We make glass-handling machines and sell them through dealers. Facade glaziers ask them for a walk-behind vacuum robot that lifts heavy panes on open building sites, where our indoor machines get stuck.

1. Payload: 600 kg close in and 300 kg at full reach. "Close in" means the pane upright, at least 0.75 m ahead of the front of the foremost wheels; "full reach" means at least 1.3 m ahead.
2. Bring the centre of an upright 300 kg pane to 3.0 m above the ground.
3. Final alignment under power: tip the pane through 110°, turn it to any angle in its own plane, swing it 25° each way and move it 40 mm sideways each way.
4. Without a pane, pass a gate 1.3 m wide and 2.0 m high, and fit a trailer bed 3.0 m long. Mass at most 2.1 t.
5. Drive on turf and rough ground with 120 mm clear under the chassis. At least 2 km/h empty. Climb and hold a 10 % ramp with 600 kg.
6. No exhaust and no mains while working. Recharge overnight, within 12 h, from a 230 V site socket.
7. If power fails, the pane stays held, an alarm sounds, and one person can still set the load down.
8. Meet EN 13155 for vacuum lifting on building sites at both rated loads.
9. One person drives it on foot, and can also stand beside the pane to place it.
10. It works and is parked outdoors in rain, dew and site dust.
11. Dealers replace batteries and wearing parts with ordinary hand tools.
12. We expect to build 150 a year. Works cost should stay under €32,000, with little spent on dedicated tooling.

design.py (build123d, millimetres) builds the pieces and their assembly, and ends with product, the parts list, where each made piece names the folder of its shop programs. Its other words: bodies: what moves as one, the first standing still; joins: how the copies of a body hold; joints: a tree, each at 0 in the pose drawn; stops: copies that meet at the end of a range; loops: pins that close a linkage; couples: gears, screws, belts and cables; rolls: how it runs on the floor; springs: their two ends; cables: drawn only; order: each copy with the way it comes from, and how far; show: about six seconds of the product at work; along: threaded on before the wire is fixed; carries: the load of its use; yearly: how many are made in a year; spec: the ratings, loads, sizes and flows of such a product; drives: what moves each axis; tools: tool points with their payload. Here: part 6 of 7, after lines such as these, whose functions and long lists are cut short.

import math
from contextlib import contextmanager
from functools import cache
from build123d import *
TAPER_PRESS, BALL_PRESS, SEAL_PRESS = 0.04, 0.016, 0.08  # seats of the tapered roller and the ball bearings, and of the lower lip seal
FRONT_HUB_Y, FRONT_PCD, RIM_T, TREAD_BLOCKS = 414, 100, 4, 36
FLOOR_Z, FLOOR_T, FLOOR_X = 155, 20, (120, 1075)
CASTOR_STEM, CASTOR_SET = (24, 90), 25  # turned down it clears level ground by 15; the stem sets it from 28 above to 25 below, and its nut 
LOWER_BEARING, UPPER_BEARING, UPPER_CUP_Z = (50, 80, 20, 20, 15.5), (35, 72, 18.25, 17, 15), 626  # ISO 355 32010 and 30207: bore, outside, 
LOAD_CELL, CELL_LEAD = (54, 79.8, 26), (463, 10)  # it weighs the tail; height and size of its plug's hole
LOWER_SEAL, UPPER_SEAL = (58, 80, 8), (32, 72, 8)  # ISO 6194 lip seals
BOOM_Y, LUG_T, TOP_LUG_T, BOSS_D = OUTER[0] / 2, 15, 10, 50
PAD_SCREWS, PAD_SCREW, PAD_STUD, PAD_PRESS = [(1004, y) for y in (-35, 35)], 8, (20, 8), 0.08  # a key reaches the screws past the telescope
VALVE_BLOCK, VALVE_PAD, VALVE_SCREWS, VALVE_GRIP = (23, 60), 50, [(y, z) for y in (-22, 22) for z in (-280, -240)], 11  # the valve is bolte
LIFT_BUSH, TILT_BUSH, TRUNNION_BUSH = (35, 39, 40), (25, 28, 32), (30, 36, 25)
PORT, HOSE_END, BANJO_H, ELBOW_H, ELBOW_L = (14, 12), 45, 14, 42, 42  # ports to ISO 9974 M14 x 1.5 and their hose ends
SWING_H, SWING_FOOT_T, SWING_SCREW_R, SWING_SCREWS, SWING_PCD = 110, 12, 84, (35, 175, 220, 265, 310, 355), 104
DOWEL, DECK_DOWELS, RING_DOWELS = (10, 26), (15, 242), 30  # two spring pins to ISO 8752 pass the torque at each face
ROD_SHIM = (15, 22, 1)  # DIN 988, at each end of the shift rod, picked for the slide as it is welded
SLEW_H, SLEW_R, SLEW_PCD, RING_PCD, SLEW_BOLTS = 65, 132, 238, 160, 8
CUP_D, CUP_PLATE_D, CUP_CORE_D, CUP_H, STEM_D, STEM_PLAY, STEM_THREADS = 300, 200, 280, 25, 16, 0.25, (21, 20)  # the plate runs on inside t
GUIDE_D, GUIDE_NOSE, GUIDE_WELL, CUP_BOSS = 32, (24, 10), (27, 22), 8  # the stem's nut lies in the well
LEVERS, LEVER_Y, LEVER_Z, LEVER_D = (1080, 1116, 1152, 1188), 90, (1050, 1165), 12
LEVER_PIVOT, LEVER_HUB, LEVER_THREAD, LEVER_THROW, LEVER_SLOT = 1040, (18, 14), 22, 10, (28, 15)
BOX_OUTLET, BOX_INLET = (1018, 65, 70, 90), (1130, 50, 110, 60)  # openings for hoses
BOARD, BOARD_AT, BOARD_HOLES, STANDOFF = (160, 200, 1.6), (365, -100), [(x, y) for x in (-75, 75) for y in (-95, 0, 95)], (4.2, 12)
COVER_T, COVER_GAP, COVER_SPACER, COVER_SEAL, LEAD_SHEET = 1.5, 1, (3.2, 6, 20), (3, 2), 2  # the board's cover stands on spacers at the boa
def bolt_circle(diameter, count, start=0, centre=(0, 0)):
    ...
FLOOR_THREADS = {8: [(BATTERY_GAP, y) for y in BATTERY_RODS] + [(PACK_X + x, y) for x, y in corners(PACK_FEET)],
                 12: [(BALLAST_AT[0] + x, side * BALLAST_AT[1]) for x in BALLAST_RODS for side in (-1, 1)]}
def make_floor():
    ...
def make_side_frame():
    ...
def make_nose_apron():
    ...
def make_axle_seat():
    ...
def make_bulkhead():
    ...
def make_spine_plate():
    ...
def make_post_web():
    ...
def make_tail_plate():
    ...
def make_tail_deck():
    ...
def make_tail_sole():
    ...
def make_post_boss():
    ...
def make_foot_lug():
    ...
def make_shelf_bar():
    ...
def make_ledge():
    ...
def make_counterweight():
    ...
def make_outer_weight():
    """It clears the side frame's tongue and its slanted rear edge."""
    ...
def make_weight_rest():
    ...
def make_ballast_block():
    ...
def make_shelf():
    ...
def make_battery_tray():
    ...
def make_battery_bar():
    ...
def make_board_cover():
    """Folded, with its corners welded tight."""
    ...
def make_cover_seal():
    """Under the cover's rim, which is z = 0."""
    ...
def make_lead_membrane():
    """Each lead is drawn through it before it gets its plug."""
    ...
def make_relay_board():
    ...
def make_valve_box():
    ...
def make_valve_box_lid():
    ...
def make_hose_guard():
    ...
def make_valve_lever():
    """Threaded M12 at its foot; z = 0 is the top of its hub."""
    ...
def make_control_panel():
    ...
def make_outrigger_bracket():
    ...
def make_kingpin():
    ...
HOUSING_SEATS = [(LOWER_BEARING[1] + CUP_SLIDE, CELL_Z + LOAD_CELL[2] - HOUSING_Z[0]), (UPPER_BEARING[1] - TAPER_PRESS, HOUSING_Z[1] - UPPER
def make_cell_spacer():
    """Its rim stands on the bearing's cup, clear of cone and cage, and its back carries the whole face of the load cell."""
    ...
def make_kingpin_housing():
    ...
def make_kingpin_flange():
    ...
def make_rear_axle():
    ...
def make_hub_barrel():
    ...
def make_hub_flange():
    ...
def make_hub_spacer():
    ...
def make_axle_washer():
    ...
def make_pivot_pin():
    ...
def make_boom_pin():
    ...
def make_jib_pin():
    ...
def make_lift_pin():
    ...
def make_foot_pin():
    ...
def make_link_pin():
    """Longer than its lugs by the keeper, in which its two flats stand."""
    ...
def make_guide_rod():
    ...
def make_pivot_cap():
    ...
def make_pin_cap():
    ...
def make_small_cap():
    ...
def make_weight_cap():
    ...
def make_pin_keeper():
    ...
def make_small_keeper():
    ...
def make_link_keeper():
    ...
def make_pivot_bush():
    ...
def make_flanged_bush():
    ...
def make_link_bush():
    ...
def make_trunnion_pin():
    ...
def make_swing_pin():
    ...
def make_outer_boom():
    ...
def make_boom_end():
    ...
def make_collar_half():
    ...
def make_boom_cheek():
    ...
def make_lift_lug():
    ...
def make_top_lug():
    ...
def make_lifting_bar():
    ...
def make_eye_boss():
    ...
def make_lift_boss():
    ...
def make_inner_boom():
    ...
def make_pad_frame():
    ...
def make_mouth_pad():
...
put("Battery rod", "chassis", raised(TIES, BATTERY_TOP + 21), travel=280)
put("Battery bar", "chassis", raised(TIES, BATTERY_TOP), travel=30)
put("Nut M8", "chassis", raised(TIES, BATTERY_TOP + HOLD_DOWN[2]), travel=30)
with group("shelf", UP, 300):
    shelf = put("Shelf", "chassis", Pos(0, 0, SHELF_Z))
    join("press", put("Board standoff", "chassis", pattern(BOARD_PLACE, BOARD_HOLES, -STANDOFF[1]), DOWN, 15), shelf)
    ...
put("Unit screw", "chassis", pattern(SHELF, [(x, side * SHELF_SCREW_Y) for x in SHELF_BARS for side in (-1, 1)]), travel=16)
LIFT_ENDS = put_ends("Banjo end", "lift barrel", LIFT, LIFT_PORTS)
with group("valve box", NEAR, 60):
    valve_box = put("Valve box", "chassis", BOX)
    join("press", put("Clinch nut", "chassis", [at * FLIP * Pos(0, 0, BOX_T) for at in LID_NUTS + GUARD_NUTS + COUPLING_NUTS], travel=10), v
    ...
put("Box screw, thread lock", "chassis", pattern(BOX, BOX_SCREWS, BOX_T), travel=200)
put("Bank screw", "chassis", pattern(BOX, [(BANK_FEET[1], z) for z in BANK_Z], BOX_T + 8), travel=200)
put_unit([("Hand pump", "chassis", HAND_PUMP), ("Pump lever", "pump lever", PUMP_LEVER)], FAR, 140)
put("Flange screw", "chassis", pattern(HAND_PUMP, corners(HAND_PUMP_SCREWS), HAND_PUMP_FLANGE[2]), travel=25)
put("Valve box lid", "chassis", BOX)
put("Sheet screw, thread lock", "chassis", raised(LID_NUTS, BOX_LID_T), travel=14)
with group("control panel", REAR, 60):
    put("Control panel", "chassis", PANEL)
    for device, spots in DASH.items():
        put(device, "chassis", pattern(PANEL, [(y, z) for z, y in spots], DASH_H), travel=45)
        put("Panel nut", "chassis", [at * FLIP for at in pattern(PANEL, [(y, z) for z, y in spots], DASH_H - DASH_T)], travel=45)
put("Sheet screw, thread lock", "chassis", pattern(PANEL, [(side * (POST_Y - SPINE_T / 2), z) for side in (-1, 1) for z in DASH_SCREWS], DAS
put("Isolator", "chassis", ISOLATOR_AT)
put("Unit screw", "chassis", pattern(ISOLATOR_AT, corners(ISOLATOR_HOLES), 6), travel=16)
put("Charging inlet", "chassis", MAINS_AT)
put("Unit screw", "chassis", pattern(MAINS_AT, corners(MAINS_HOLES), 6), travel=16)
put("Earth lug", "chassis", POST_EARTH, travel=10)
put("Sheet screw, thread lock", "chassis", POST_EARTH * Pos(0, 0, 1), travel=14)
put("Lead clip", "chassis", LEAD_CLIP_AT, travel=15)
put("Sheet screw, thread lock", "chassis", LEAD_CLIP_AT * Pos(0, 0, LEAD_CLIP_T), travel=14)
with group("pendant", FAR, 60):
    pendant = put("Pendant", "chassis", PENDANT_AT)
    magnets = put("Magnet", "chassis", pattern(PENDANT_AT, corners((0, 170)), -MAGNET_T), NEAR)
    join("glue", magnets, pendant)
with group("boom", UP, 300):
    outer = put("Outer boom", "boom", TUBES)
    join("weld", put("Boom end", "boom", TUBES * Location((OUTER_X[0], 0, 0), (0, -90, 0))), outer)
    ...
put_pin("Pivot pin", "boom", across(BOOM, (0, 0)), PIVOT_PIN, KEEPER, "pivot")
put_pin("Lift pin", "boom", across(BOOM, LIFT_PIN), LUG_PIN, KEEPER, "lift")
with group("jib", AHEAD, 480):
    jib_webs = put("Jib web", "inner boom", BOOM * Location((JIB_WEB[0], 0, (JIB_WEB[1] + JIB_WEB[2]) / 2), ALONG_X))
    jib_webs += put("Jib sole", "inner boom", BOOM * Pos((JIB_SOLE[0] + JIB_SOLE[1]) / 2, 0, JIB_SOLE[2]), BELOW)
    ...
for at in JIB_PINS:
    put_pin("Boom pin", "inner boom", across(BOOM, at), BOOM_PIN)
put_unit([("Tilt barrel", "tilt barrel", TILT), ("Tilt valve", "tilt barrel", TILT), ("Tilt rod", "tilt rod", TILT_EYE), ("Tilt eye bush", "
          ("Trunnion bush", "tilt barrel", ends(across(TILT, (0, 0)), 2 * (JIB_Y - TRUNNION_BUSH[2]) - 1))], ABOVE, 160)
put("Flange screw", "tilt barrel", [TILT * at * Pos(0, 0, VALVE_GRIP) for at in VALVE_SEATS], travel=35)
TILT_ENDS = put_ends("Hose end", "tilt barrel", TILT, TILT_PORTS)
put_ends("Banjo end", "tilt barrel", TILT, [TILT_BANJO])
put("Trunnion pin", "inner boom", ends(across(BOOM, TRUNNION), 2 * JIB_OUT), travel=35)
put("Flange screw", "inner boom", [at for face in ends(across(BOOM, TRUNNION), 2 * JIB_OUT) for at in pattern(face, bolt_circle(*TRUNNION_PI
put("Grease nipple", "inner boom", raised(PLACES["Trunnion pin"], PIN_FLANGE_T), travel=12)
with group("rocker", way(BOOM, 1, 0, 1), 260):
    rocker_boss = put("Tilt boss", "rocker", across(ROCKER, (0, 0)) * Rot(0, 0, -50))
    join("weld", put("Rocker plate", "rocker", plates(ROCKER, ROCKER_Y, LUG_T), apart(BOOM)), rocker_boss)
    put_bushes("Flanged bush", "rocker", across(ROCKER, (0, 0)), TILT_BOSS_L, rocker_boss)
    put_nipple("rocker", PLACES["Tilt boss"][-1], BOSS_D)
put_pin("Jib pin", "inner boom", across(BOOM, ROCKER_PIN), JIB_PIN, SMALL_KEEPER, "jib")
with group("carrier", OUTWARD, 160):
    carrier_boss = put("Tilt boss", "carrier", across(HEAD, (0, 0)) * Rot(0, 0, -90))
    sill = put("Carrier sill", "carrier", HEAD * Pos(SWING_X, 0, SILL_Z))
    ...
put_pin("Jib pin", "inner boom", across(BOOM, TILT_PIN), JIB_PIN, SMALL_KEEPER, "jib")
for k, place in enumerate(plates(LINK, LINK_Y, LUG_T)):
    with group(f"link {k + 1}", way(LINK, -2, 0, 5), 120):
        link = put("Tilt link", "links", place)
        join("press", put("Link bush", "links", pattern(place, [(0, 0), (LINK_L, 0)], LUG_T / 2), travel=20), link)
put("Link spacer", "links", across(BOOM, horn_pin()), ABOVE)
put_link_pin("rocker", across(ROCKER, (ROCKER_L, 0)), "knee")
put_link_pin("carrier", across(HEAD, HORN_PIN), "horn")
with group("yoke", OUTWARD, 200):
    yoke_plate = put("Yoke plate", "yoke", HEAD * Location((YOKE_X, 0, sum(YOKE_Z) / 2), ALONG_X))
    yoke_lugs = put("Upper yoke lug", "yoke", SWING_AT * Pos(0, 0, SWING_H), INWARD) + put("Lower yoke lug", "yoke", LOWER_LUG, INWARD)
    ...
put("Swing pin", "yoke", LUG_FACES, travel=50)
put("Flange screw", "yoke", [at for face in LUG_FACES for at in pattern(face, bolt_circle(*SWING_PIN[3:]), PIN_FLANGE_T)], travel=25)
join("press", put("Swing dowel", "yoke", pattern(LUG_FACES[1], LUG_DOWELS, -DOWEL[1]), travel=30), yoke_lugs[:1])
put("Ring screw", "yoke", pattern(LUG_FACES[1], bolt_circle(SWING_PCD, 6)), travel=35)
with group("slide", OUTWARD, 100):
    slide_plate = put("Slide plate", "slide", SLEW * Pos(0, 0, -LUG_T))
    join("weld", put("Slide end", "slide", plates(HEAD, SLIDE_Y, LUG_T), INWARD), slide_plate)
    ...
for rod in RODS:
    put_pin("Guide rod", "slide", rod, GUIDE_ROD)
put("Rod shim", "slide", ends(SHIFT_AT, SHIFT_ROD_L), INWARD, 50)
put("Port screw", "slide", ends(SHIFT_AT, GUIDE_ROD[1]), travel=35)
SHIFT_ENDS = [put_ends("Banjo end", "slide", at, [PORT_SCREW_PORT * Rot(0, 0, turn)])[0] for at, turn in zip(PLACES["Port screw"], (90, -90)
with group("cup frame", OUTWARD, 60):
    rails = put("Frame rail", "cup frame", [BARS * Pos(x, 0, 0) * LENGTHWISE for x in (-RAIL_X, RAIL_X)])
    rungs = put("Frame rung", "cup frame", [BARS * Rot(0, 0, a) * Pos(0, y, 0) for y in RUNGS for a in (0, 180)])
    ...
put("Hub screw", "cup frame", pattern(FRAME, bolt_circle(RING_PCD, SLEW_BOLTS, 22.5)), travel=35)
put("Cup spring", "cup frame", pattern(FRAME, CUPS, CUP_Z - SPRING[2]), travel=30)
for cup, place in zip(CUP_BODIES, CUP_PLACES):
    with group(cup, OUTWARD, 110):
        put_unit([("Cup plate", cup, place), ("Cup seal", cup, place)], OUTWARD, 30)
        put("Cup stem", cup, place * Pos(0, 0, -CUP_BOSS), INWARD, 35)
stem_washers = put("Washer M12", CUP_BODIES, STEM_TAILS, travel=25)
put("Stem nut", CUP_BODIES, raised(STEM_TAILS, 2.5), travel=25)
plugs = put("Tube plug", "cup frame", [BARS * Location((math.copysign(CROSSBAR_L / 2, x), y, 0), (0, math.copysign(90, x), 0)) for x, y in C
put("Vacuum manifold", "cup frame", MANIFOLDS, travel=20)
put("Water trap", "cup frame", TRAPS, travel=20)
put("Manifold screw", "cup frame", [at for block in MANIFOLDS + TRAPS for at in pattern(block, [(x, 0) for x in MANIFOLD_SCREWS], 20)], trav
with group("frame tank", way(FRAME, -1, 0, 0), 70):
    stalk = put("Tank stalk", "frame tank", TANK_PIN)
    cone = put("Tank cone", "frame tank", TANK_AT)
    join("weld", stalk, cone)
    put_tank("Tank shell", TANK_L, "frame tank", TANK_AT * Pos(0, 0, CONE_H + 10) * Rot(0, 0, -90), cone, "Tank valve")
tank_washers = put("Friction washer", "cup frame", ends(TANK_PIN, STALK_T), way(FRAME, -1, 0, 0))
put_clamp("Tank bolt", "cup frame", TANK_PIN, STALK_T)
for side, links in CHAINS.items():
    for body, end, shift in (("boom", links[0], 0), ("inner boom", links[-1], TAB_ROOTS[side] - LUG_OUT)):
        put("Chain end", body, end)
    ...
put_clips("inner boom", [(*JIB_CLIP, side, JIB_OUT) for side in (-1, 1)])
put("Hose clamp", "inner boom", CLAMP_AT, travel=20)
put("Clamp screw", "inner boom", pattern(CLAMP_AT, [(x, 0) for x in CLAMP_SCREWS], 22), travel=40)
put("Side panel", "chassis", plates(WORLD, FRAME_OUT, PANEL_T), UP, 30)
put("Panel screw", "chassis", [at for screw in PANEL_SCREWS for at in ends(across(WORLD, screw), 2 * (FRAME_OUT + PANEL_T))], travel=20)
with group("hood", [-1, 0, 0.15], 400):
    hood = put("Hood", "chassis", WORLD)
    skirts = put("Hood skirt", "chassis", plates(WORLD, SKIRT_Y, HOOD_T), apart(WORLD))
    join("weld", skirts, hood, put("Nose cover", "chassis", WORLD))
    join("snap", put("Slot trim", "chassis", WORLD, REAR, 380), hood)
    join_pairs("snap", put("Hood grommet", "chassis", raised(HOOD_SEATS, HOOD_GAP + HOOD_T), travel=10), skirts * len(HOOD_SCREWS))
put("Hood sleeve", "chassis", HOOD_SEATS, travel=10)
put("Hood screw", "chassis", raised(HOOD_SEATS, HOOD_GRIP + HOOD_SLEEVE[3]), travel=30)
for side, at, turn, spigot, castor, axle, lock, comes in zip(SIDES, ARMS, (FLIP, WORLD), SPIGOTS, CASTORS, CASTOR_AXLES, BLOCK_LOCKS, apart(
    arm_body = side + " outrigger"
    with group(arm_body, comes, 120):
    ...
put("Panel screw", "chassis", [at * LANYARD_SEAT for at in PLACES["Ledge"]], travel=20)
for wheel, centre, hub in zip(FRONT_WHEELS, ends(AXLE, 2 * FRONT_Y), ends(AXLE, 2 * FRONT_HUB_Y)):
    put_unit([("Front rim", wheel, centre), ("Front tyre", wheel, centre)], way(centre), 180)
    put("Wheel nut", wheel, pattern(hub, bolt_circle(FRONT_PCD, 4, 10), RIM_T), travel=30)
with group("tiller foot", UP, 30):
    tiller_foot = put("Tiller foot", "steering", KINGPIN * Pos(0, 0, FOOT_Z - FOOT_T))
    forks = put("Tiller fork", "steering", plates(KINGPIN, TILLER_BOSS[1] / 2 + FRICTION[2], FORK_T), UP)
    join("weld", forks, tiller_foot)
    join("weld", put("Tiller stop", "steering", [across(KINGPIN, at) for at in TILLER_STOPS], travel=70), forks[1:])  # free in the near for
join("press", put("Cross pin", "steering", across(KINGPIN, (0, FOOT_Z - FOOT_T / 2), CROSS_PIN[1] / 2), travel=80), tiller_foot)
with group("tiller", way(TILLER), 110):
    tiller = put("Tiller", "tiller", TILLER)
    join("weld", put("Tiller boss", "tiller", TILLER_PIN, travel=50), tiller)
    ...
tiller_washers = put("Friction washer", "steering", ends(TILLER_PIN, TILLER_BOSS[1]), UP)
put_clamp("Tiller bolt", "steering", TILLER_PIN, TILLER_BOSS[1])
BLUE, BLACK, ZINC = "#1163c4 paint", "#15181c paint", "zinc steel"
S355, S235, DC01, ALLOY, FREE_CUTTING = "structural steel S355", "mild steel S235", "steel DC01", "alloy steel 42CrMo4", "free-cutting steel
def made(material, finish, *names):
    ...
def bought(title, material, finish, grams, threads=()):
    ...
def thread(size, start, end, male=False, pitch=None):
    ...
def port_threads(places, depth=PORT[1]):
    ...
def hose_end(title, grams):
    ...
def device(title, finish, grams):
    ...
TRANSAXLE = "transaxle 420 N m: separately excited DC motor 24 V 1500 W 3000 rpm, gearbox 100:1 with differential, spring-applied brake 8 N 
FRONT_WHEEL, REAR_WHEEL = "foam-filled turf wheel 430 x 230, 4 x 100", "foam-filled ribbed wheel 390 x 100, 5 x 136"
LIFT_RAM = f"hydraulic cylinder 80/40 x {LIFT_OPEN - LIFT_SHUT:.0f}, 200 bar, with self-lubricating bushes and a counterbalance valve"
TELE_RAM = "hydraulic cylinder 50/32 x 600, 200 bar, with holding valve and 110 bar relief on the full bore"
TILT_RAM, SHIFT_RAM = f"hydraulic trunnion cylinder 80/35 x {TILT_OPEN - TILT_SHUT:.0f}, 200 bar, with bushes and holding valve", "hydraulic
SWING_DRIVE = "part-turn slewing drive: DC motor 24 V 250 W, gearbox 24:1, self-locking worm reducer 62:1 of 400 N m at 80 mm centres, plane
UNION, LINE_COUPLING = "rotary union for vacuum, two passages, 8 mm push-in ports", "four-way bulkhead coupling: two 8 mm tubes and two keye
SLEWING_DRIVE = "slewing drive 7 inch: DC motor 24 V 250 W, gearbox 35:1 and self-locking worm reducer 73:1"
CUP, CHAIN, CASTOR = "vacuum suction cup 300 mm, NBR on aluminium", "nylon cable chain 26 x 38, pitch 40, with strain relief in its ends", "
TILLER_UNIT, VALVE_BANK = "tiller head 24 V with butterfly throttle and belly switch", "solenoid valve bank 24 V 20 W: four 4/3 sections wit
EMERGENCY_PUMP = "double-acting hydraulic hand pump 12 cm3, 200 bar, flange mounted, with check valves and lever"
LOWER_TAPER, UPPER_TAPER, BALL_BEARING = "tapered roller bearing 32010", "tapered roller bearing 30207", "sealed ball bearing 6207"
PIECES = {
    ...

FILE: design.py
    **made(FREE_CUTTING, ZINC, "Pivot cap", "Pin cap", "Small cap", "Weight cap", "Channel spacer", "Valve lever", "Axle washer"),
    **made("phosphor bronze", "bronze", "Pivot bush", "Flanged bush"),
    **made("PA6", "#e8e4d4 plastic", "Mouth pad", "Tail pad"),
    **made("stainless steel 304", "stainless steel", "Cup spring"),
    **made("FR4", "green", "Relay board"),
    **{name: {"bought": size, **({"finish": ZINC} if size.startswith("ISO") else {})} for size, names in {
        "ISO4762 M12x35": ["Axle screw"], "ISO4762 M12x30": ["Hub screw", "Housing screw"], "ISO4762 M12x12": ["Steering stop"], "ISO4762 M10x30": ["Ring screw"], "ISO4762 M10x25": ["Drive screw"],
        "ISO4762 M8x25": ["Pack screw", "Bank screw"], "ISO4762 M6x20": ["Flange screw"], "ISO10642 M12x30": ["Pivot screw, thread lock"], "ISO10642 M10x30": ["Pin screw, thread lock"],
        "ISO7380 M8x20": ["Keeper screw, thread lock"], "ISO7380 M5x20": ["Switch screw"], "ISO4035 M24": ["Castor nut"],
        "ISO7380 M6x35": ["Clamp screw"], "ISO7380 M8x16": ["Box screw, thread lock"], "ISO7380 M6x25": ["Channel screw", "Hood screw"], "ISO7380 M6x16": ["Small keeper screw, thread lock"],
        "ISO7380 M6x12": ["Panel screw"], "ISO7380 M4x25": ["Manifold screw"], "ISO7380 M5x12": ["Unit screw"], "ISO7380 M5x10": ["Sheet screw, thread lock"], "ISO7380 M3x8": ["Board screw"],
        "ISO10642 M8x12": ["Pad screw, thread lock"], "ISO7380 M6x8": ["Clip screw, thread lock"], "ISO4035 M12": ["Lever nut"], "CLINCH M5": ["Clinch nut"],
        "ISO4017 M12x55": ["Tank bolt"], "ISO4017 M12x16": ["Wheel bolt, thread lock"], "ISO4017 M8x90": ["Grip bolt"],
        "ISO7040 M16": ["Axle nut"], "ISO7040 M12": ["Ballast nut", "Stem nut", "Hinge nut", "Wheel nut"], "ISO7040 M8": ["Nut M8"], "ISO4032 M5": ["Nut M5"],
        "ISO7089 M12": ["Washer M12"], f"ROD M12x{BALLAST_ROD}": ["Ballast rod"], "ROD M8x250": ["Battery rod"], "STANDOFF M3x12": ["Board standoff"],
        "MAGNET 40x6": ["Magnet"]}.items() for name in names},
    "Weight screw": bought(f"countersunk socket screw M16 x {WEIGHT_SCREW}, 10.9", "steel", ZINC, 390, [thread(16, (0, 0, 44 - WEIGHT_SCREW), (0, 0, -WEIGHT_SCREW), True)]),
    "Transaxle": bought(TRANSAXLE, "cast iron", BLACK, 31000),
    "Drive motor": bought(TRANSAXLE, "steel", BLACK, 17000),
    "Half shaft": bought(TRANSAXLE, "steel", "blackened steel", 4200, [thread(12, (x, y, FRONT_HUB_Y), (x, y, FRONT_HUB_Y + 22), True) for x, y in bolt_circle(FRONT_PCD, 4, 10)]),
    "Front rim": bought(FRONT_WHEEL, "steel", BLACK, 5500),
    "Front tyre": bought(FRONT_WHEEL, "rubber", "black rubber", 24000),
    "Rear rim": bought(REAR_WHEEL, "steel", BLACK, 2600),
    "Rear tyre": bought(REAR_WHEEL, "rubber", "black rubber", 8500),
    "Hub bearing inner ring": bought(BALL_BEARING, "steel", "steel", 150),
    "Hub bearing outer ring": bought(BALL_BEARING, "steel", "steel", 140),
    "Lower seal": bought("radial lip seal 58 x 80 x 8", "rubber NBR", "black rubber", 28),
    "Upper seal": bought("radial lip seal 32 x 72 x 8", "rubber NBR", "black rubber", 35),
    "Lower bearing cone": bought(LOWER_TAPER, "steel", "steel", 255),
    "Lower bearing cup": bought(LOWER_TAPER, "steel", "steel", 125),
    "Upper bearing cone": bought(UPPER_TAPER, "steel", "steel", 220),
    "Upper bearing cup": bought(UPPER_TAPER, "steel", "steel", 110),
    "Kingpin locknut": bought("bearing locknut M35 x 1.5, self-locking", "steel", "steel", 65, [thread(35, (0, 0, 0), (0, 0, 8), pitch=1.5)]),
    "Load cell": bought("annular load cell 54 x 80 x 26, 20 kN, with 24 V amplifier, two fail-safe switching outputs, an input for a second set point and a sunk plug", "stainless steel", "stainless steel", 480),
    "Link bush": bought("self-lubricating bronze bush 25 x 30 x 15 with graphite plugs", "bronze", "bronze", 26),
    "Swing bush": bought("self-lubricating flanged bronze bush 30 x 36 x 28 with graphite plugs", "bronze", "bronze", 85),
    "Cross pin": bought("spring pin ISO 8752 10 x 70", "spring steel", ZINC, 27),
    "Swing dowel": bought("spring pin ISO 8752 10 x 26", "spring steel", ZINC, 10),
    "Tiller bolt": bought("hexagon bolt ISO 4014 M12 x 80, 8.8", "steel", ZINC, 86, [thread(12, (0, 0, -50), (0, 0, -80), True)]),
    "Spring washer": bought("conical spring washer DIN 6796 M12", "spring steel", ZINC, 12),  # drawn flat
    "Tiller plug": bought("M12 socket with keyed angled plug, 8 poles", "PA6", "black plastic", 30, [thread(12, (0, 0, 0), (0, 0, -6), True, 1.5)]),
    "Friction washer": bought("friction washer 13 x 40 x 1", "phenolic laminate", "#5a4632 plastic", 2),
    "Grease nipple": bought("grease nipple DIN 71412 M6", "steel", ZINC, 3, [thread(6, (0, 0, 0), (0, 0, -5), True)]),
    "Tiller head": bought(TILLER_UNIT, "PA6-GF30", "#33373d plastic", 1900),
    "Belly button": bought(TILLER_UNIT, "PA6", "#8e2a22 plastic", 220),
    "Throttle wing": bought(TILLER_UNIT, "PA6", "#2a2c30 plastic", 45),
    "Castor stem": bought(CASTOR, "steel", ZINC, 520, [thread(CASTOR_STEM[0], (0, 0, 0), (0, 0, -CASTOR_STEM[1]), True)]),
    "Castor fork": bought(CASTOR, "steel", "blackened steel", 680),
    "Castor wheel": bought(CASTOR, "PA6", "#c9b083 plastic", 380),
    "Lock pin": bought("ball lock pin 12 x 84", "stainless steel", "stainless steel", 105),
    "Leg lock pin": bought("ball lock pin 12 x 80", "stainless steel", "stainless steel", 100),
    "Lift barrel": bought(LIFT_RAM, "steel", BLACK, 14000, port_threads(LIFT_PORTS)),
    "Lift eye bush": bought(LIFT_RAM, "bronze", "bronze", 75),
    "Lift rod": bought(LIFT_RAM, "steel", "chrome", 12000),
    "Telescope barrel": bought(TELE_RAM, "steel", BLACK, 7700, port_threads([*TELE_PORTS, TELE_BANJO])),
    "Telescope rod": bought(TELE_RAM, "steel", "chrome", 7200),
    "Tilt barrel": bought(TILT_RAM, "steel", BLACK, 9800, port_threads([TILT_BANJO]) + [thread(6, point(at), point(at, z=-VALVE_GRIP)) for at in VALVE_SEATS]),
    "Tilt valve": bought(TILT_RAM, "steel", ZINC, 800, port_threads(TILT_PORTS)),
    "Trunnion bush": bought(TILT_RAM, "bronze", "bronze", 68),
    "Tilt eye bush": bought(TILT_RAM, "bronze", "bronze", 30),
    "Tilt rod": bought(TILT_RAM, "steel", "chrome", 4000),
    "Shift barrel": bought(SHIFT_RAM, "steel", BLACK, 1100),
    "Shift rod": bought(SHIFT_RAM, "steel", "chrome", 820, port_threads(SHIFT_PORTS, PORT[1] + 2)),
    "Rod shim": bought("shim ring DIN 988 15 x 22 x 1", "steel", ZINC, 1.6),
    "Port screw": bought("long port adaptor M14 x 1.5, male with O-ring and female, 250 bar", "steel", ZINC, 75,
                         [thread(PORT[0], (0, 0, 0), (0, 0, -LUG_T - PORT[1]), True, 1.5), *port_threads([PORT_SCREW_PORT])]),
    "Power pack": bought("hydraulic power pack 24 V 2000 W, 5 L/min, relief 200 bar, with strainer and 3.5 L tank", "steel", "#30343a paint", 19000, port_threads(PACK_PORTS)),
    "Valve bank": bought(VALVE_BANK, "aluminium", "aluminium", 7300, port_threads(BANK_FOOT_PORTS + BANK_TOP_PORTS) + [thread(6, point(at), point(at, z=-12)) for at in HAND_PUMP_THREADS]),
    "Hand pump": bought(EMERGENCY_PUMP, "steel", ZINC, 1000),
    "Pump lever": bought(EMERGENCY_PUMP, "steel", "#b8231c paint", 300),
    "Hose end": hose_end("straight hose end", 70),
    "Hose elbow": hose_end("swivel elbow hose end", 80),
    "Banjo end": hose_end("banjo with its bolt", 95),
    "Coupling block": bought(LINE_COUPLING, "PA6-GF30", "black plastic", 150),
    "Line coupling": bought(LINE_COUPLING, "brass", "nickel", 120),
    "Lever hub": bought(VALVE_BANK, "steel", ZINC, 50, [thread(12, (0, 0, LEVER_HUB[1]), (0, 0, -1))]),
    "Swing housing": bought(SWING_DRIVE, "cast iron", "#20242a paint", 7600),
    "Swing ring": bought(SWING_DRIVE, "steel", "steel", 8200, [thread(10, (x, y, SWING_H), (x, y, SWING_H - 18)) for x, y in bolt_circle(SWING_PCD, 6)]),
    "Swing worm": bought(SWING_DRIVE, "steel", "steel", 400),
    "Swing gearmotor": bought(SWING_DRIVE, "steel", "#23222e paint", 3200),
    "Slewing housing": bought(SLEWING_DRIVE, "cast iron", BLUE, 12500, [thread(10, (x, y, 0), (x, y, 17)) for x, y in bolt_circle(SLEW_PCD, SLEW_BOLTS, 22.5)]),
    "Slewing ring": bought(SLEWING_DRIVE, "steel", BLUE, 8500, [thread(12, (x, y, SLEW_H), (x, y, SLEW_H - 22)) for x, y in bolt_circle(RING_PCD, SLEW_BOLTS, 22.5)]),
    "Slewing worm": bought(SLEWING_DRIVE, "steel", "steel", 1000),
    "Slewing gearmotor": bought(SLEWING_DRIVE, "steel", "#3b414d paint", 3400),
    "End switch": bought("flat inductive proximity switch 40 x 18 x 10, 24 V, normally closed, 4 mm", "PBT", "black plastic", 25),
    "Union stem": bought(UNION, "aluminium", "aluminium", 420),
    "Union sleeve": bought(UNION, "aluminium", "aluminium", 680),
    "Cup plate": bought(CUP, "aluminium", "aluminium", 1900, [thread(STEM_D, (0, 0, -CUP_BOSS), (0, 0, STEM_THREADS[0] - CUP_BOSS))]),
    "Cup seal": bought(CUP, "rubber NBR", "#6d7275 rubber", 380),
    "Tube plug": bought("ribbed tube plug 50 x 50", "HDPE", "black plastic", 14),
    "Vacuum manifold": bought("vacuum manifold with 8 mm push-in ports", "aluminium", "aluminium", 130),
    "Water trap": bought("vacuum filter with water trap and drain, 8 mm push-in ports", "aluminium", "aluminium", 150),
    "Tank fitting": bought("push-in fitting M10 x 1 with O-ring, for 8 mm tube", "brass", "nickel", 18, [thread(10, (0, 0, 0), (0, 0, -6), True, 1)]),
    "Tank valve": bought("vacuum-piloted 2/2 valve M10 x 1 with O-ring, for 8 mm tube, shut while its line has less than -40 kPa", "aluminium", "aluminium", 60,
                         [thread(10, (0, 0, 0), (0, 0, -6), True, 1)]),
    "Chain link": bought(CHAIN, "PA6", "black plastic", 16),
    "Chain end": bought(CHAIN, "PA6", "black plastic", 14),
    "Hose clamp": bought("four-way hose clamp, 8 mm", "PP", "black plastic", 45),
    "Hose clip": bought("P-clip 20 x 15, rubber-lined", "steel", "black plastic", 12),
    "Grommet": bought("rubber grommet 40 x 5", "rubber EPDM", "black rubber", 5),
    "Hood grommet": bought("rubber grommet 12 x 2, bore 9", "rubber EPDM", "black rubber", 0.5),
    "Hood sleeve": bought("flanged spacer sleeve 6.4 x 9 x 5.5, black zinc", "steel", "blackened steel", 2),
    "Outlet trim": bought("edge trim for 3 mm sheet, 295 long", "rubber EPDM", "black rubber", 6),
    "Inlet trim": bought("edge trim for 3 mm sheet, 315 long", "rubber EPDM", "black rubber", 6),
    "Slot trim": bought("edge trim for 2 mm sheet, 805 long", "rubber EPDM", "black rubber", 16),
    "Gate liner": bought("self-adhesive rubber strip 20 x 2, 175 long", "rubber EPDM", "black rubber", 8),
    "Cover seal": bought("self-adhesive sponge rubber strip 3 x 3, 735 long", "rubber EPDM", "black rubber", 2),  # drawn squeezed
    "Lead membrane": bought("self-adhesive rubber sheet 154 x 194 x 2, punched for its leads", "rubber EPDM", "black rubber", 70),
    "Cover spacer": bought("spacer sleeve 3.2 x 6 x 20", "steel", ZINC, 3),
    "Cover screw": bought("self-sealing button head screw M3 x 30, with O-ring", "stainless steel", "stainless steel", 2, [thread(3, (0, 0, 0), (0, 0, -30), True)]),
    "Earth lug": bought("toothed earth lug M5", "copper", "nickel", 0.5),
    "Battery": bought("sealed lead-acid battery 12 V 120 Ah with handles and terminal boots", "ABS", "#3c4046 plastic", 36000),
    "Traction controller": bought("DC traction motor controller 24 V 200 A with field and brake outputs, and enable and creep inputs", "aluminium", "#25282c plastic", 1300),
    "Charger": bought("battery charger 110-230 V to 24 V 15 A, with its own mains fuse and a drive interlock", "aluminium", "aluminium", 1800),
    "Contactor": bought("DC contactor 24 V 250 A", "steel", "#2c2c2c plastic", 400),
    "Main fuse": bought("fuse 250 A in its holder", "bakelite", "#7a2a1c plastic", 150),
    "Branch fuse": bought("fuse 40 A in its holder", "bakelite", "#7a2a1c plastic", 50),
    "Head fuse": bought("fuses 25 A and 15 A in their holder", "bakelite", "#7a2a1c plastic", 70),
    "Motor driver": bought("reversing DC motor driver 24 V 30 A with ramp, enable input and current limit of 26 A", "aluminium", "#25282c plastic", 260),
    "Swing driver": bought("reversing DC motor driver 24 V 15 A with ramp, enable and end switch inputs, and current limit of 14 A", "aluminium", "#25282c plastic", 240),
    "Tilt switch": bought("two-axis tilt switch 24 V, IP67, damped, on within 3 degrees of level", "PBT", "black plastic", 90),
    "Boom switch": bought("inclination switch 24 V, IP67, damped, on under 15 degrees", "PBT", "black plastic", 90),

    "Isolator": bought("battery isolator switch 24 V 300 A, surface mount", "PA6-GF30", "#b8231c plastic", 300),
    "Vacuum pump": bought("diaphragm vacuum pump 24 V 60 W, 35 L/min, -85 kPa", "aluminium", "#9aa0a6 paint", 1200),
    "Vacuum valve": bought("vacuum valve unit 24 V 5 W: filter, non-return valve, bistable 3/2 valve with grip and release solenoids and position contacts, and two-point vacuum switch", "aluminium", "aluminium", 380),
    "Lead clip": bought("P-clip 10 x 12, rubber-lined", "steel", "black plastic", 6),
    "Pendant": bought("control pendant 24 V, twelve buttons for the axes, grip button and stop button", "ABS", "#e8b414 plastic", 900),
    "Stop button": device("emergency stop button 22 mm, 24 V 10 A", "#b8231c plastic", 60),
    "Vacuum gauge": device("vacuum gauge 50 mm, panel mount", "chrome", 90),
    "Release button": device("shrouded push button 22 mm, 24 V 3 A", "#e8b414 plastic", 35),
    "Grip button": device("push button 22 mm, 24 V 3 A", "#2f8f46 plastic", 25),
    "Battery indicator": device("battery indicator 22 mm, 24 V", "black plastic", 25),
    "Alarm buzzer": device("buzzer with lamp 22 mm, 24 V 1 W, with a cell that sounds it when its supply fails, unless its mute loop is closed", "#d9822b plastic", 35),
    "Key switch": device("key switch 22 mm, 24 V 10 A, with a sprung third position", "chrome", 40),
    "Charging inlet": bought("three-pole mains inlet 230 V 10 A in its own sealed box, IP67, with cap and gland", "PC", "#5c6168 plastic", 190),
    "Panel nut": bought("ring nut M22 x 1.5", "PA6", "black plastic", 2, [thread(22, (0, 0, 0), (0, 0, 7), pitch=1.5)]),
}
PIECES["Floor"]["threads"] = [thread(size, (x, y, 0), (x, y, FLOOR_T)) for size, holes in FLOOR_THREADS.items() for x, y in holes]
PIECES["Valve lever"]["threads"] = [thread(LEVER_D, (0, 0, LEVER_THREAD + 1 - LEVER_HUB[1]), (0, 0, 1 - LEVER_HUB[1]), True)]


if __name__ == "__main__":
    assembly = Compound(children=[
        PLACES["Floor"][0] * make_floor(),  # Floor-1
        PLACES["Bulkhead"][0] * make_bulkhead(),  # Bulkhead-1
        *[at * make_foot_lug() for at in PLACES["Foot lug"]],  # Foot lug
        PLACES["Battery tray"][0] * make_battery_tray(),  # Battery tray-1
        *[at * make_weight_rest() for at in PLACES["Weight rest"]],  # Weight rest
        PLACES["Post boss"][0] * make_post_boss(),  # Post boss-1
        *[at * make_post_web() for at in PLACES["Post web"]],  # Post web
        PLACES["Tail plate"][0] * make_tail_plate(),  # Tail plate-1
        *[at * make_spine_plate() for at in PLACES["Spine plate"]],  # Spine plate
        PLACES["Tail deck"][0] * make_tail_deck(),  # Tail deck-1
        PLACES["Tail sole"][0] * make_tail_sole(),  # Tail sole-1
        *[at * make_side_frame() for at in PLACES["Side frame"]],  # Side frame
        PLACES["Nose apron"][0] * make_nose_apron(),  # Nose apron-1
        *[at * make_axle_seat() for at in PLACES["Axle seat"]],  # Axle seat
        *[at * make_shelf_bar() for at in PLACES["Shelf bar"]],  # Shelf bar
        *[at * make_ledge() for at in PLACES["Ledge"]],  # Ledge
        *[at * make_outrigger_bracket() for at in PLACES["Outrigger bracket"]],  # Outrigger bracket
        *[at * make_pivot_bush() for at in PLACES["Pivot bush"]],  # Pivot bush
        *[at * make_grease_nipple() for at in PLACES["Grease nipple"]],  # Grease nipple
        *[at * make_gate_liner() for at in PLACES["Gate liner"]],  # Gate liner
        *[at * make_ring(5.3, 10, 1) for at in PLACES["Earth lug"]],  # Earth lug
        *[at * make_button_screw(5, 10) for at in PLACES["Sheet screw, thread lock"]],  # Sheet screw, thread lock
        PLACES["Transaxle"][0] * make_transaxle(),  # Transaxle-1
        PLACES["Drive motor"][0] * make_drive_motor(),  # Drive motor-1
        *[at * make_half_shaft() for at in PLACES["Half shaft"]],  # Half shaft
        *[at * make_cap_screw(12, 35) for at in PLACES["Axle screw"]],  # Axle screw
        PLACES["Kingpin"][0] * make_kingpin(),  # Kingpin-1
        PLACES["Rear axle"][0] * make_rear_axle(),  # Rear axle-1
        PLACES["Lower seal"][0] * make_ring(LOWER_SEAL[0], HOUSING_SEATS[0][0] + SEAL_PRESS, LOWER_SEAL[2]),  # Lower seal-1
        PLACES["Lower bearing cone"][0] * make_bearing_cone(*LOWER_BEARING),  # Lower bearing cone-1
        PLACES["Lower bearing cup"][0] * make_bearing_cup(*LOWER_BEARING),  # Lower bearing cup-1
        PLACES["Cell spacer"][0] * make_cell_spacer(),  # Cell spacer-1
        PLACES["Load cell"][0] * make_ring(*LOAD_CELL),  # Load cell-1
        PLACES["Kingpin housing"][0] * make_kingpin_housing(),  # Kingpin housing-1
        PLACES["Kingpin flange"][0] * make_kingpin_flange(),  # Kingpin flange-1
        PLACES["Upper bearing cone"][0] * make_bearing_cone(*UPPER_BEARING),  # Upper bearing cone-1
        PLACES["Upper bearing cup"][0] * make_bearing_cup(*UPPER_BEARING),  # Upper bearing cup-1
        PLACES["Kingpin locknut"][0] * make_locknut(),  # Kingpin locknut-1
        PLACES["Upper seal"][0] * make_ring(*UPPER_SEAL),  # Upper seal-1
        *[at * make_cap_screw(12, 30) for at in PLACES["Housing screw"]],  # Housing screw
        PLACES["Steering stop"][0] * make_cap_screw(12, 12),  # Steering stop-1
        *[at * make_hub_barrel() for at in PLACES["Hub barrel"]],  # Hub barrel
        *[at * make_hub_flange() for at in PLACES["Hub flange"]],  # Hub flange
        *[at * make_hub_bearing_inner_ring() for at in PLACES["Hub bearing inner ring"]],  # Hub bearing inner ring
        *[at * make_hub_bearing_outer_ring() for at in PLACES["Hub bearing outer ring"]],  # Hub bearing outer ring
        *[at * make_hub_spacer() for at in PLACES["Hub spacer"]],  # Hub spacer
        *[at * make_axle_washer() for at in PLACES["Axle washer"]],  # Axle washer
        *[at * make_nut(16) for at in PLACES["Axle nut"]],  # Axle nut
        *[at * make_rear_rim() for at in PLACES["Rear rim"]],  # Rear rim
        *[at * make_rear_tyre() for at in PLACES["Rear tyre"]],  # Rear tyre
        *[at * make_bolt(12, 16) for at in PLACES["Wheel bolt, thread lock"]],  # Wheel bolt, thread lock
        PLACES["Lift barrel"][0] * make_lift_barrel(),  # Lift barrel-1
        PLACES["Lift rod"][0] * make_lift_rod(),  # Lift rod-1
        *[at * make_ring(*LIFT_BUSH) for at in PLACES["Lift eye bush"]],  # Lift eye bush
        *[at * make_banjo_end() for at in PLACES["Banjo end"]],  # Banjo end
        PLACES["Foot pin"][0] * make_foot_pin(),  # Foot pin-1
        *[at * make_pin_keeper() for at in PLACES["Pin keeper"]],  # Pin keeper
        *[at * make_button_screw(8, 20) for at in PLACES["Keeper screw, thread lock"]],  # Keeper screw, thread lock
        *[at * make_pin_cap() for at in PLACES["Pin cap"]],  # Pin cap
        *[at * make_sunk_screw(10, 30) for at in PLACES["Pin screw, thread lock"]],  # Pin screw, thread lock
        *[at * make_threaded_rod(12, BALLAST_ROD) for at in PLACES["Ballast rod"]],  # Ballast rod
        *[at * make_ballast_block() for at in PLACES["Ballast block"]],  # Ballast block
        *[at * make_ring(13, 24, 2.5) for at in PLACES["Washer M12"]],  # Washer M12
        *[at * make_nut(12) for at in PLACES["Ballast nut"]],  # Ballast nut
        *[at * make_counterweight() for at in PLACES["Counterweight"]],  # Counterweight
        *[at * make_outer_weight() for at in PLACES["Outer weight"]],  # Outer weight
        *[at * make_weight_cap() for at in PLACES["Weight cap"]],  # Weight cap
        *[at * make_sunk_screw(16, WEIGHT_SCREW) for at in PLACES["Weight screw"]],  # Weight screw
        PLACES["Power pack"][0] * make_power_pack(),  # Power pack-1
        *[at * make_cap_screw(8, 25) for at in PLACES["Pack screw"]],  # Pack screw
        *[at * make_hose_end() for at in PLACES["Hose end"]],  # Hose end
        *[at * make_battery() for at in PLACES["Battery"]],  # Battery
        *[at * make_threaded_rod(8, 250) for at in PLACES["Battery rod"]],  # Battery rod
        *[at * make_battery_bar() for at in PLACES["Battery bar"]],  # Battery bar
        *[at * make_nut(8) for at in PLACES["Nut M8"]],  # Nut M8
        PLACES["Shelf"][0] * make_shelf(),  # Shelf-1
        *[at * make_ring(3, *STANDOFF) for at in PLACES["Board standoff"]],  # Board standoff
        *[at * make_grommet() for at in PLACES["Grommet"]],  # Grommet
        PLACES["Relay board"][0] * make_relay_board(),  # Relay board-1
        *[at * make_button_screw(3, 8) for at in PLACES["Board screw"]],  # Board screw
        *[at * make_ring(*COVER_SPACER) for at in PLACES["Cover spacer"]],  # Cover spacer
        PLACES["Board cover"][0] * make_board_cover(),  # Board cover-1
        PLACES["Cover seal"][0] * make_cover_seal(),  # Cover seal-1
        PLACES["Lead membrane"][0] * make_lead_membrane(),  # Lead membrane-1
        *[at * make_button_screw(3, 30) for at in PLACES["Cover screw"]],  # Cover screw
        PLACES["Traction controller"][0] * make_traction_controller(),  # Traction controller-1
        PLACES["Charger"][0] * make_charger(),  # Charger-1
        *[at * make_contactor() for at in PLACES["Contactor"]],  # Contactor
        PLACES["Main fuse"][0] * make_main_fuse(),  # Main fuse-1
        PLACES["Branch fuse"][0] * make_branch_fuse(),  # Branch fuse-1
        PLACES["Head fuse"][0] * make_head_fuse(),  # Head fuse-1
        PLACES["Motor driver"][0] * make_motor_driver(),  # Motor driver-1
        PLACES["Swing driver"][0] * make_motor_driver(),  # Swing driver-1
        PLACES["Tilt switch"][0] * make_level_switch(),  # Tilt switch-1
        *[at * make_vacuum_pump() for at in PLACES["Vacuum pump"]],  # Vacuum pump
        *[at * make_vacuum_valve() for at in PLACES["Vacuum valve"]],  # Vacuum valve
        *[at * make_tank_foot() for at in PLACES["Tank foot"]],  # Tank foot
        *[at * make_short_tank_shell() for at in PLACES["Short tank shell"]],  # Short tank shell
        *[at * make_tank_lid() for at in PLACES["Tank lid"]],  # Tank lid
        *[at * make_port_boss() for at in PLACES["Port boss"]],  # Port boss
        *[at * make_push_fitting() for at in PLACES["Tank fitting"]],  # Tank fitting
        *[at * make_button_screw(5, 12) for at in PLACES["Unit screw"]],  # Unit screw
        PLACES["Valve box"][0] * make_valve_box(),  # Valve box-1
        *[at * make_clinch_nut() for at in PLACES["Clinch nut"]],  # Clinch nut
        PLACES["Outlet trim"][0] * make_edge_trim(*BOX_OUTLET[2:]),  # Outlet trim-1
        PLACES["Inlet trim"][0] * make_edge_trim(*BOX_INLET[2:]),  # Inlet trim-1
        PLACES["Valve bank"][0] * make_valve_bank(),  # Valve bank-1
        *[at * make_lever_hub() for at in PLACES["Lever hub"]],  # Lever hub
        *[at * make_hose_elbow() for at in PLACES["Hose elbow"]],  # Hose elbow
        *[at * make_cap_screw(8, 25) for at in PLACES["Bank screw"]],  # Bank screw
        *[at * make_thin_nut(12) for at in PLACES["Lever nut"]],  # Lever nut
        *[at * make_valve_lever() for at in PLACES["Valve lever"]],  # Valve lever
        PLACES["Hose guard"][0] * make_hose_guard(),  # Hose guard-1
        PLACES["Coupling block"][0] * make_coupling_block(),  # Coupling block-1
        *[at * make_line_coupling() for at in PLACES["Line coupling"]],  # Line coupling
        *[at * make_button_screw(8, 16) for at in PLACES["Box screw, thread lock"]],  # Box screw, thread lock
        PLACES["Hand pump"][0] * make_hand_pump(),  # Hand pump-1
        PLACES["Pump lever"][0] * make_pump_lever(),  # Pump lever-1
        PLACES["Valve box lid"][0] * make_valve_box_lid(),  # Valve box lid-1
        PLACES["Control panel"][0] * make_control_panel(),  # Control panel-1
        *[at * make_nut(5, False) for at in PLACES["Nut M5"]],  # Nut M5
        *[at * make_vacuum_gauge() for at in PLACES["Vacuum gauge"]],  # Vacuum gauge
        *[at * make_ring(22, 29, 7) for at in PLACES["Panel nut"]],  # Panel nut
        *[at * make_release_button() for at in PLACES["Release button"]],  # Release button
        PLACES["Stop button"][0] * make_stop_button(),  # Stop button-1
        PLACES["Grip button"][0] * make_panel_button(),  # Grip button-1
        PLACES["Battery indicator"][0] * make_panel_button(),  # Battery indicator-1
        PLACES["Alarm buzzer"][0] * make_panel_button(),  # Alarm buzzer-1
        PLACES["Key switch"][0] * make_panel_button(),  # Key switch-1
        PLACES["Charging inlet"][0] * make_charging_inlet(),  # Charging inlet-1
        PLACES["Isolator"][0] * make_isolator(),  # Isolator-1
        PLACES["Lead clip"][0] * make_lead_clip(),  # Lead clip-1
        PLACES["Pendant"][0] * make_pendant(),  # Pendant-1
        *[at * make_magnet() for at in PLACES["Magnet"]],  # Magnet
        PLACES["Outer boom"][0] * make_outer_boom(),  # Outer boom-1
        PLACES["Boom end"][0] * make_boom_end(),  # Boom end-1
        *[at * make_collar_half() for at in PLACES["Collar half"]],  # Collar half
        *[at * make_boom_cheek() for at in PLACES["Boom cheek"]],  # Boom cheek
        *[at * make_eye_boss() for at in PLACES["Eye boss"]],  # Eye boss
        *[at * make_lift_lug() for at in PLACES["Lift lug"]],  # Lift lug
        *[at * make_lift_boss() for at in PLACES["Lift boss"]],  # Lift boss
        *[at * make_top_lug() for at in PLACES["Top lug"]],  # Top lug
        PLACES["Lifting bar"][0] * make_lifting_bar(),  # Lifting bar-1
        PLACES["Telescope barrel"][0] * make_telescope_barrel(),  # Telescope barrel-1
        PLACES["Telescope rod"][0] * make_telescope_rod(),  # Telescope rod-1
        *[at * make_boom_pin() for at in PLACES["Boom pin"]],  # Boom pin
        PLACES["Inner boom"][0] * make_inner_boom(),  # Inner boom-1
        *[at * make_nose_packer() for at in PLACES["Nose packer"]],  # Nose packer
        *[at * make_nose_plate() for at in PLACES["Nose plate"]],  # Nose plate
        *[at * make_chain_tab() for at in PLACES["Chain tab"]],  # Chain tab
        *[at * make_tail_shim() for at in PLACES["Tail shim"]],  # Tail shim
        *[at * make_tail_pad() for at in PLACES["Tail pad"]],  # Tail pad
        *[at * make_mouth_pad() for at in PLACES["Mouth pad"]],  # Mouth pad
        *[at * make_mouth_shim() for at in PLACES["Mouth shim"]],  # Mouth shim
        *[at * make_pad_frame() for at in PLACES["Pad frame"]],  # Pad frame
        *[at * make_sunk_screw(PAD_SCREW, 12) for at in PLACES["Pad screw, thread lock"]],  # Pad screw, thread lock
        *[at * make_hose_clip() for at in PLACES["Hose clip"]],  # Hose clip
        *[at * make_button_screw(6, 8) for at in PLACES["Clip screw, thread lock"]],  # Clip screw, thread lock
        *[at * make_channel_spacer() for at in PLACES["Channel spacer"]],  # Channel spacer
        *[at * make_chain_channel() for at in PLACES["Chain channel"]],  # Chain channel
        *[at * make_button_screw(6, 25) for at in PLACES["Channel screw"]],  # Channel screw
        PLACES["Boom switch"][0] * make_level_switch(),  # Boom switch-1
        PLACES["Pivot pin"][0] * make_pivot_pin(),  # Pivot pin-1
        PLACES["Pivot cap"][0] * make_pivot_cap(),  # Pivot cap-1
        PLACES["Pivot screw, thread lock"][0] * make_sunk_screw(12, 30),  # Pivot screw, thread lock-1
        PLACES["Lift pin"][0] * make_lift_pin(),  # Lift pin-1
        PLACES["Jib web"][0] * make_jib_web(),  # Jib web-1
        PLACES["Jib sole"][0] * make_jib_sole(),  # Jib sole-1
        *[at * make_jib_cheek() for at in PLACES["Jib cheek"]],  # Jib cheek
        PLACES["Chain arm"][0] * make_chain_arm(),  # Chain arm-1
        PLACES["Tilt barrel"][0] * make_tilt_barrel(),  # Tilt barrel-1
        PLACES["Tilt rod"][0] * make_tilt_rod(),  # Tilt rod-1
        PLACES["Tilt valve"][0] * make_tilt_valve(),  # Tilt valve-1
        PLACES["Tilt eye bush"][0] * make_ring(*TILT_BUSH),  # Tilt eye bush-1
        *[at * make_ring(*TRUNNION_BUSH) for at in PLACES["Trunnion bush"]],  # Trunnion bush
        *[at * make_trunnion_pin() for at in PLACES["Trunnion pin"]],  # Trunnion pin
        *[at * make_cap_screw(6, 20) for at in PLACES["Flange screw"]],  # Flange screw
        *[at * make_tilt_boss() for at in PLACES["Tilt boss"]],  # Tilt boss
        *[at * make_rocker_plate() for at in PLACES["Rocker plate"]],  # Rocker plate
        *[at * make_flanged_bush() for at in PLACES["Flanged bush"]],  # Flanged bush
        *[at * make_jib_pin() for at in PLACES["Jib pin"]],  # Jib pin
        *[at * make_small_keeper() for at in PLACES["Small keeper"]],  # Small keeper
        *[at * make_button_screw(6, 16) for at in PLACES["Small keeper screw, thread lock"]],  # Small keeper screw, thread lock
        PLACES["Carrier sill"][0] * make_carrier_sill(),  # Carrier sill-1
        PLACES["Carrier web"][0] * make_carrier_web(),  # Carrier web-1
        *[at * make_carrier_side() for at in PLACES["Carrier side"]],  # Carrier side
        PLACES["Carrier deck"][0] * make_carrier_deck(),  # Carrier deck-1
        PLACES["Swing bush"][0] * make_flanged_bush(),  # Swing bush-1
        PLACES["Swing housing"][0] * make_swing_housing(),  # Swing housing-1
        PLACES["Swing ring"][0] * make_swing_ring(),  # Swing ring-1
        PLACES["Swing worm"][0] * make_swing_worm(),  # Swing worm-1
        PLACES["Swing gearmotor"][0] * make_swing_gearmotor(),  # Swing gearmotor-1
        *[at * make_cap_screw(10, 25) for at in PLACES["Drive screw"]],  # Drive screw
        *[at * make_end_switch() for at in PLACES["End switch"]],  # End switch
        *[at * make_button_screw(5, 20) for at in PLACES["Switch screw"]],  # Switch screw
        *[at * make_tilt_link() for at in PLACES["Tilt link"]],  # Tilt link
        *[at * make_link_bush() for at in PLACES["Link bush"]],  # Link bush
        PLACES["Link spacer"][0] * make_link_spacer(),  # Link spacer-1
        *[at * make_link_pin() for at in PLACES["Link pin"]],  # Link pin
        *[at * make_link_keeper() for at in PLACES["Link keeper"]],  # Link keeper
        *[at * make_small_cap() for at in PLACES["Small cap"]],  # Small cap
        PLACES["Yoke plate"][0] * make_yoke_plate(),  # Yoke plate-1
        PLACES["Upper yoke lug"][0] * make_upper_yoke_lug(),  # Upper yoke lug-1
        PLACES["Lower yoke lug"][0] * make_lower_yoke_lug(),  # Lower yoke lug-1
        *[at * make_yoke_ear() for at in PLACES["Yoke ear"]],  # Yoke ear
        *[at * make_guide_sleeve() for at in PLACES["Guide sleeve"]],  # Guide sleeve
        PLACES["Shift barrel"][0] * make_shift_barrel(),  # Shift barrel-1

        PLACES["Shift rod"][0] * make_shift_rod(),  # Shift rod-1
        *[at * make_cap_screw(10, 30) for at in PLACES["Ring screw"]],  # Ring screw
        *[at * make_swing_pin() for at in PLACES["Swing pin"]],  # Swing pin
        *[at * make_ring(6, *DOWEL) for at in PLACES["Swing dowel"]],  # Swing dowel
        *[at * make_ring(*ROD_SHIM) for at in PLACES["Rod shim"]],  # Rod shim
        *[at * make_port_screw() for at in PLACES["Port screw"]],  # Port screw
        PLACES["Slide plate"][0] * make_slide_plate(),  # Slide plate-1
        *[at * make_slide_end() for at in PLACES["Slide end"]],  # Slide end
        PLACES["Slewing housing"][0] * make_slew_housing(),  # Slewing housing-1
        PLACES["Slewing ring"][0] * make_slew_ring(),  # Slewing ring-1
        PLACES["Slewing worm"][0] * make_slew_worm(),  # Slewing worm-1
        PLACES["Slewing gearmotor"][0] * make_slew_gearmotor(),  # Slewing gearmotor-1
        PLACES["Union stem"][0] * make_union_stem(),  # Union stem-1
        PLACES["Union sleeve"][0] * make_union_sleeve(),  # Union sleeve-1
        *[at * make_guide_rod() for at in PLACES["Guide rod"]],  # Guide rod
        *[at * make_frame_rail() for at in PLACES["Frame rail"]],  # Frame rail
        *[at * make_frame_rung() for at in PLACES["Frame rung"]],  # Frame rung
        *[at * make_middle_arm() for at in PLACES["Middle arm"]],  # Middle arm
        *[at * make_bar_saddle() for at in PLACES["Bar saddle"]],  # Bar saddle
        *[at * make_crossbar() for at in PLACES["Crossbar"]],  # Crossbar
        PLACES["Hub plate"][0] * make_hub_plate(),  # Hub plate-1
        *[at * make_cup_guide() for at in PLACES["Cup guide"]],  # Cup guide
        *[at * make_tank_lug() for at in PLACES["Tank lug"]],  # Tank lug
        *[at * make_strap_eye() for at in PLACES["Strap eye"]],  # Strap eye
        *[at * make_cap_screw(12, 30) for at in PLACES["Hub screw"]],  # Hub screw
        *[at * make_cup_spring() for at in PLACES["Cup spring"]],  # Cup spring
        *[at * make_cup_plate() for at in PLACES["Cup plate"]],  # Cup plate
        *[at * make_cup_seal() for at in PLACES["Cup seal"]],  # Cup seal
        *[at * make_cup_stem() for at in PLACES["Cup stem"]],  # Cup stem
        *[at * make_nut(12) for at in PLACES["Stem nut"]],  # Stem nut
        *[at * make_tube_plug() for at in PLACES["Tube plug"]],  # Tube plug
        *[at * make_vacuum_manifold() for at in PLACES["Vacuum manifold"]],  # Vacuum manifold
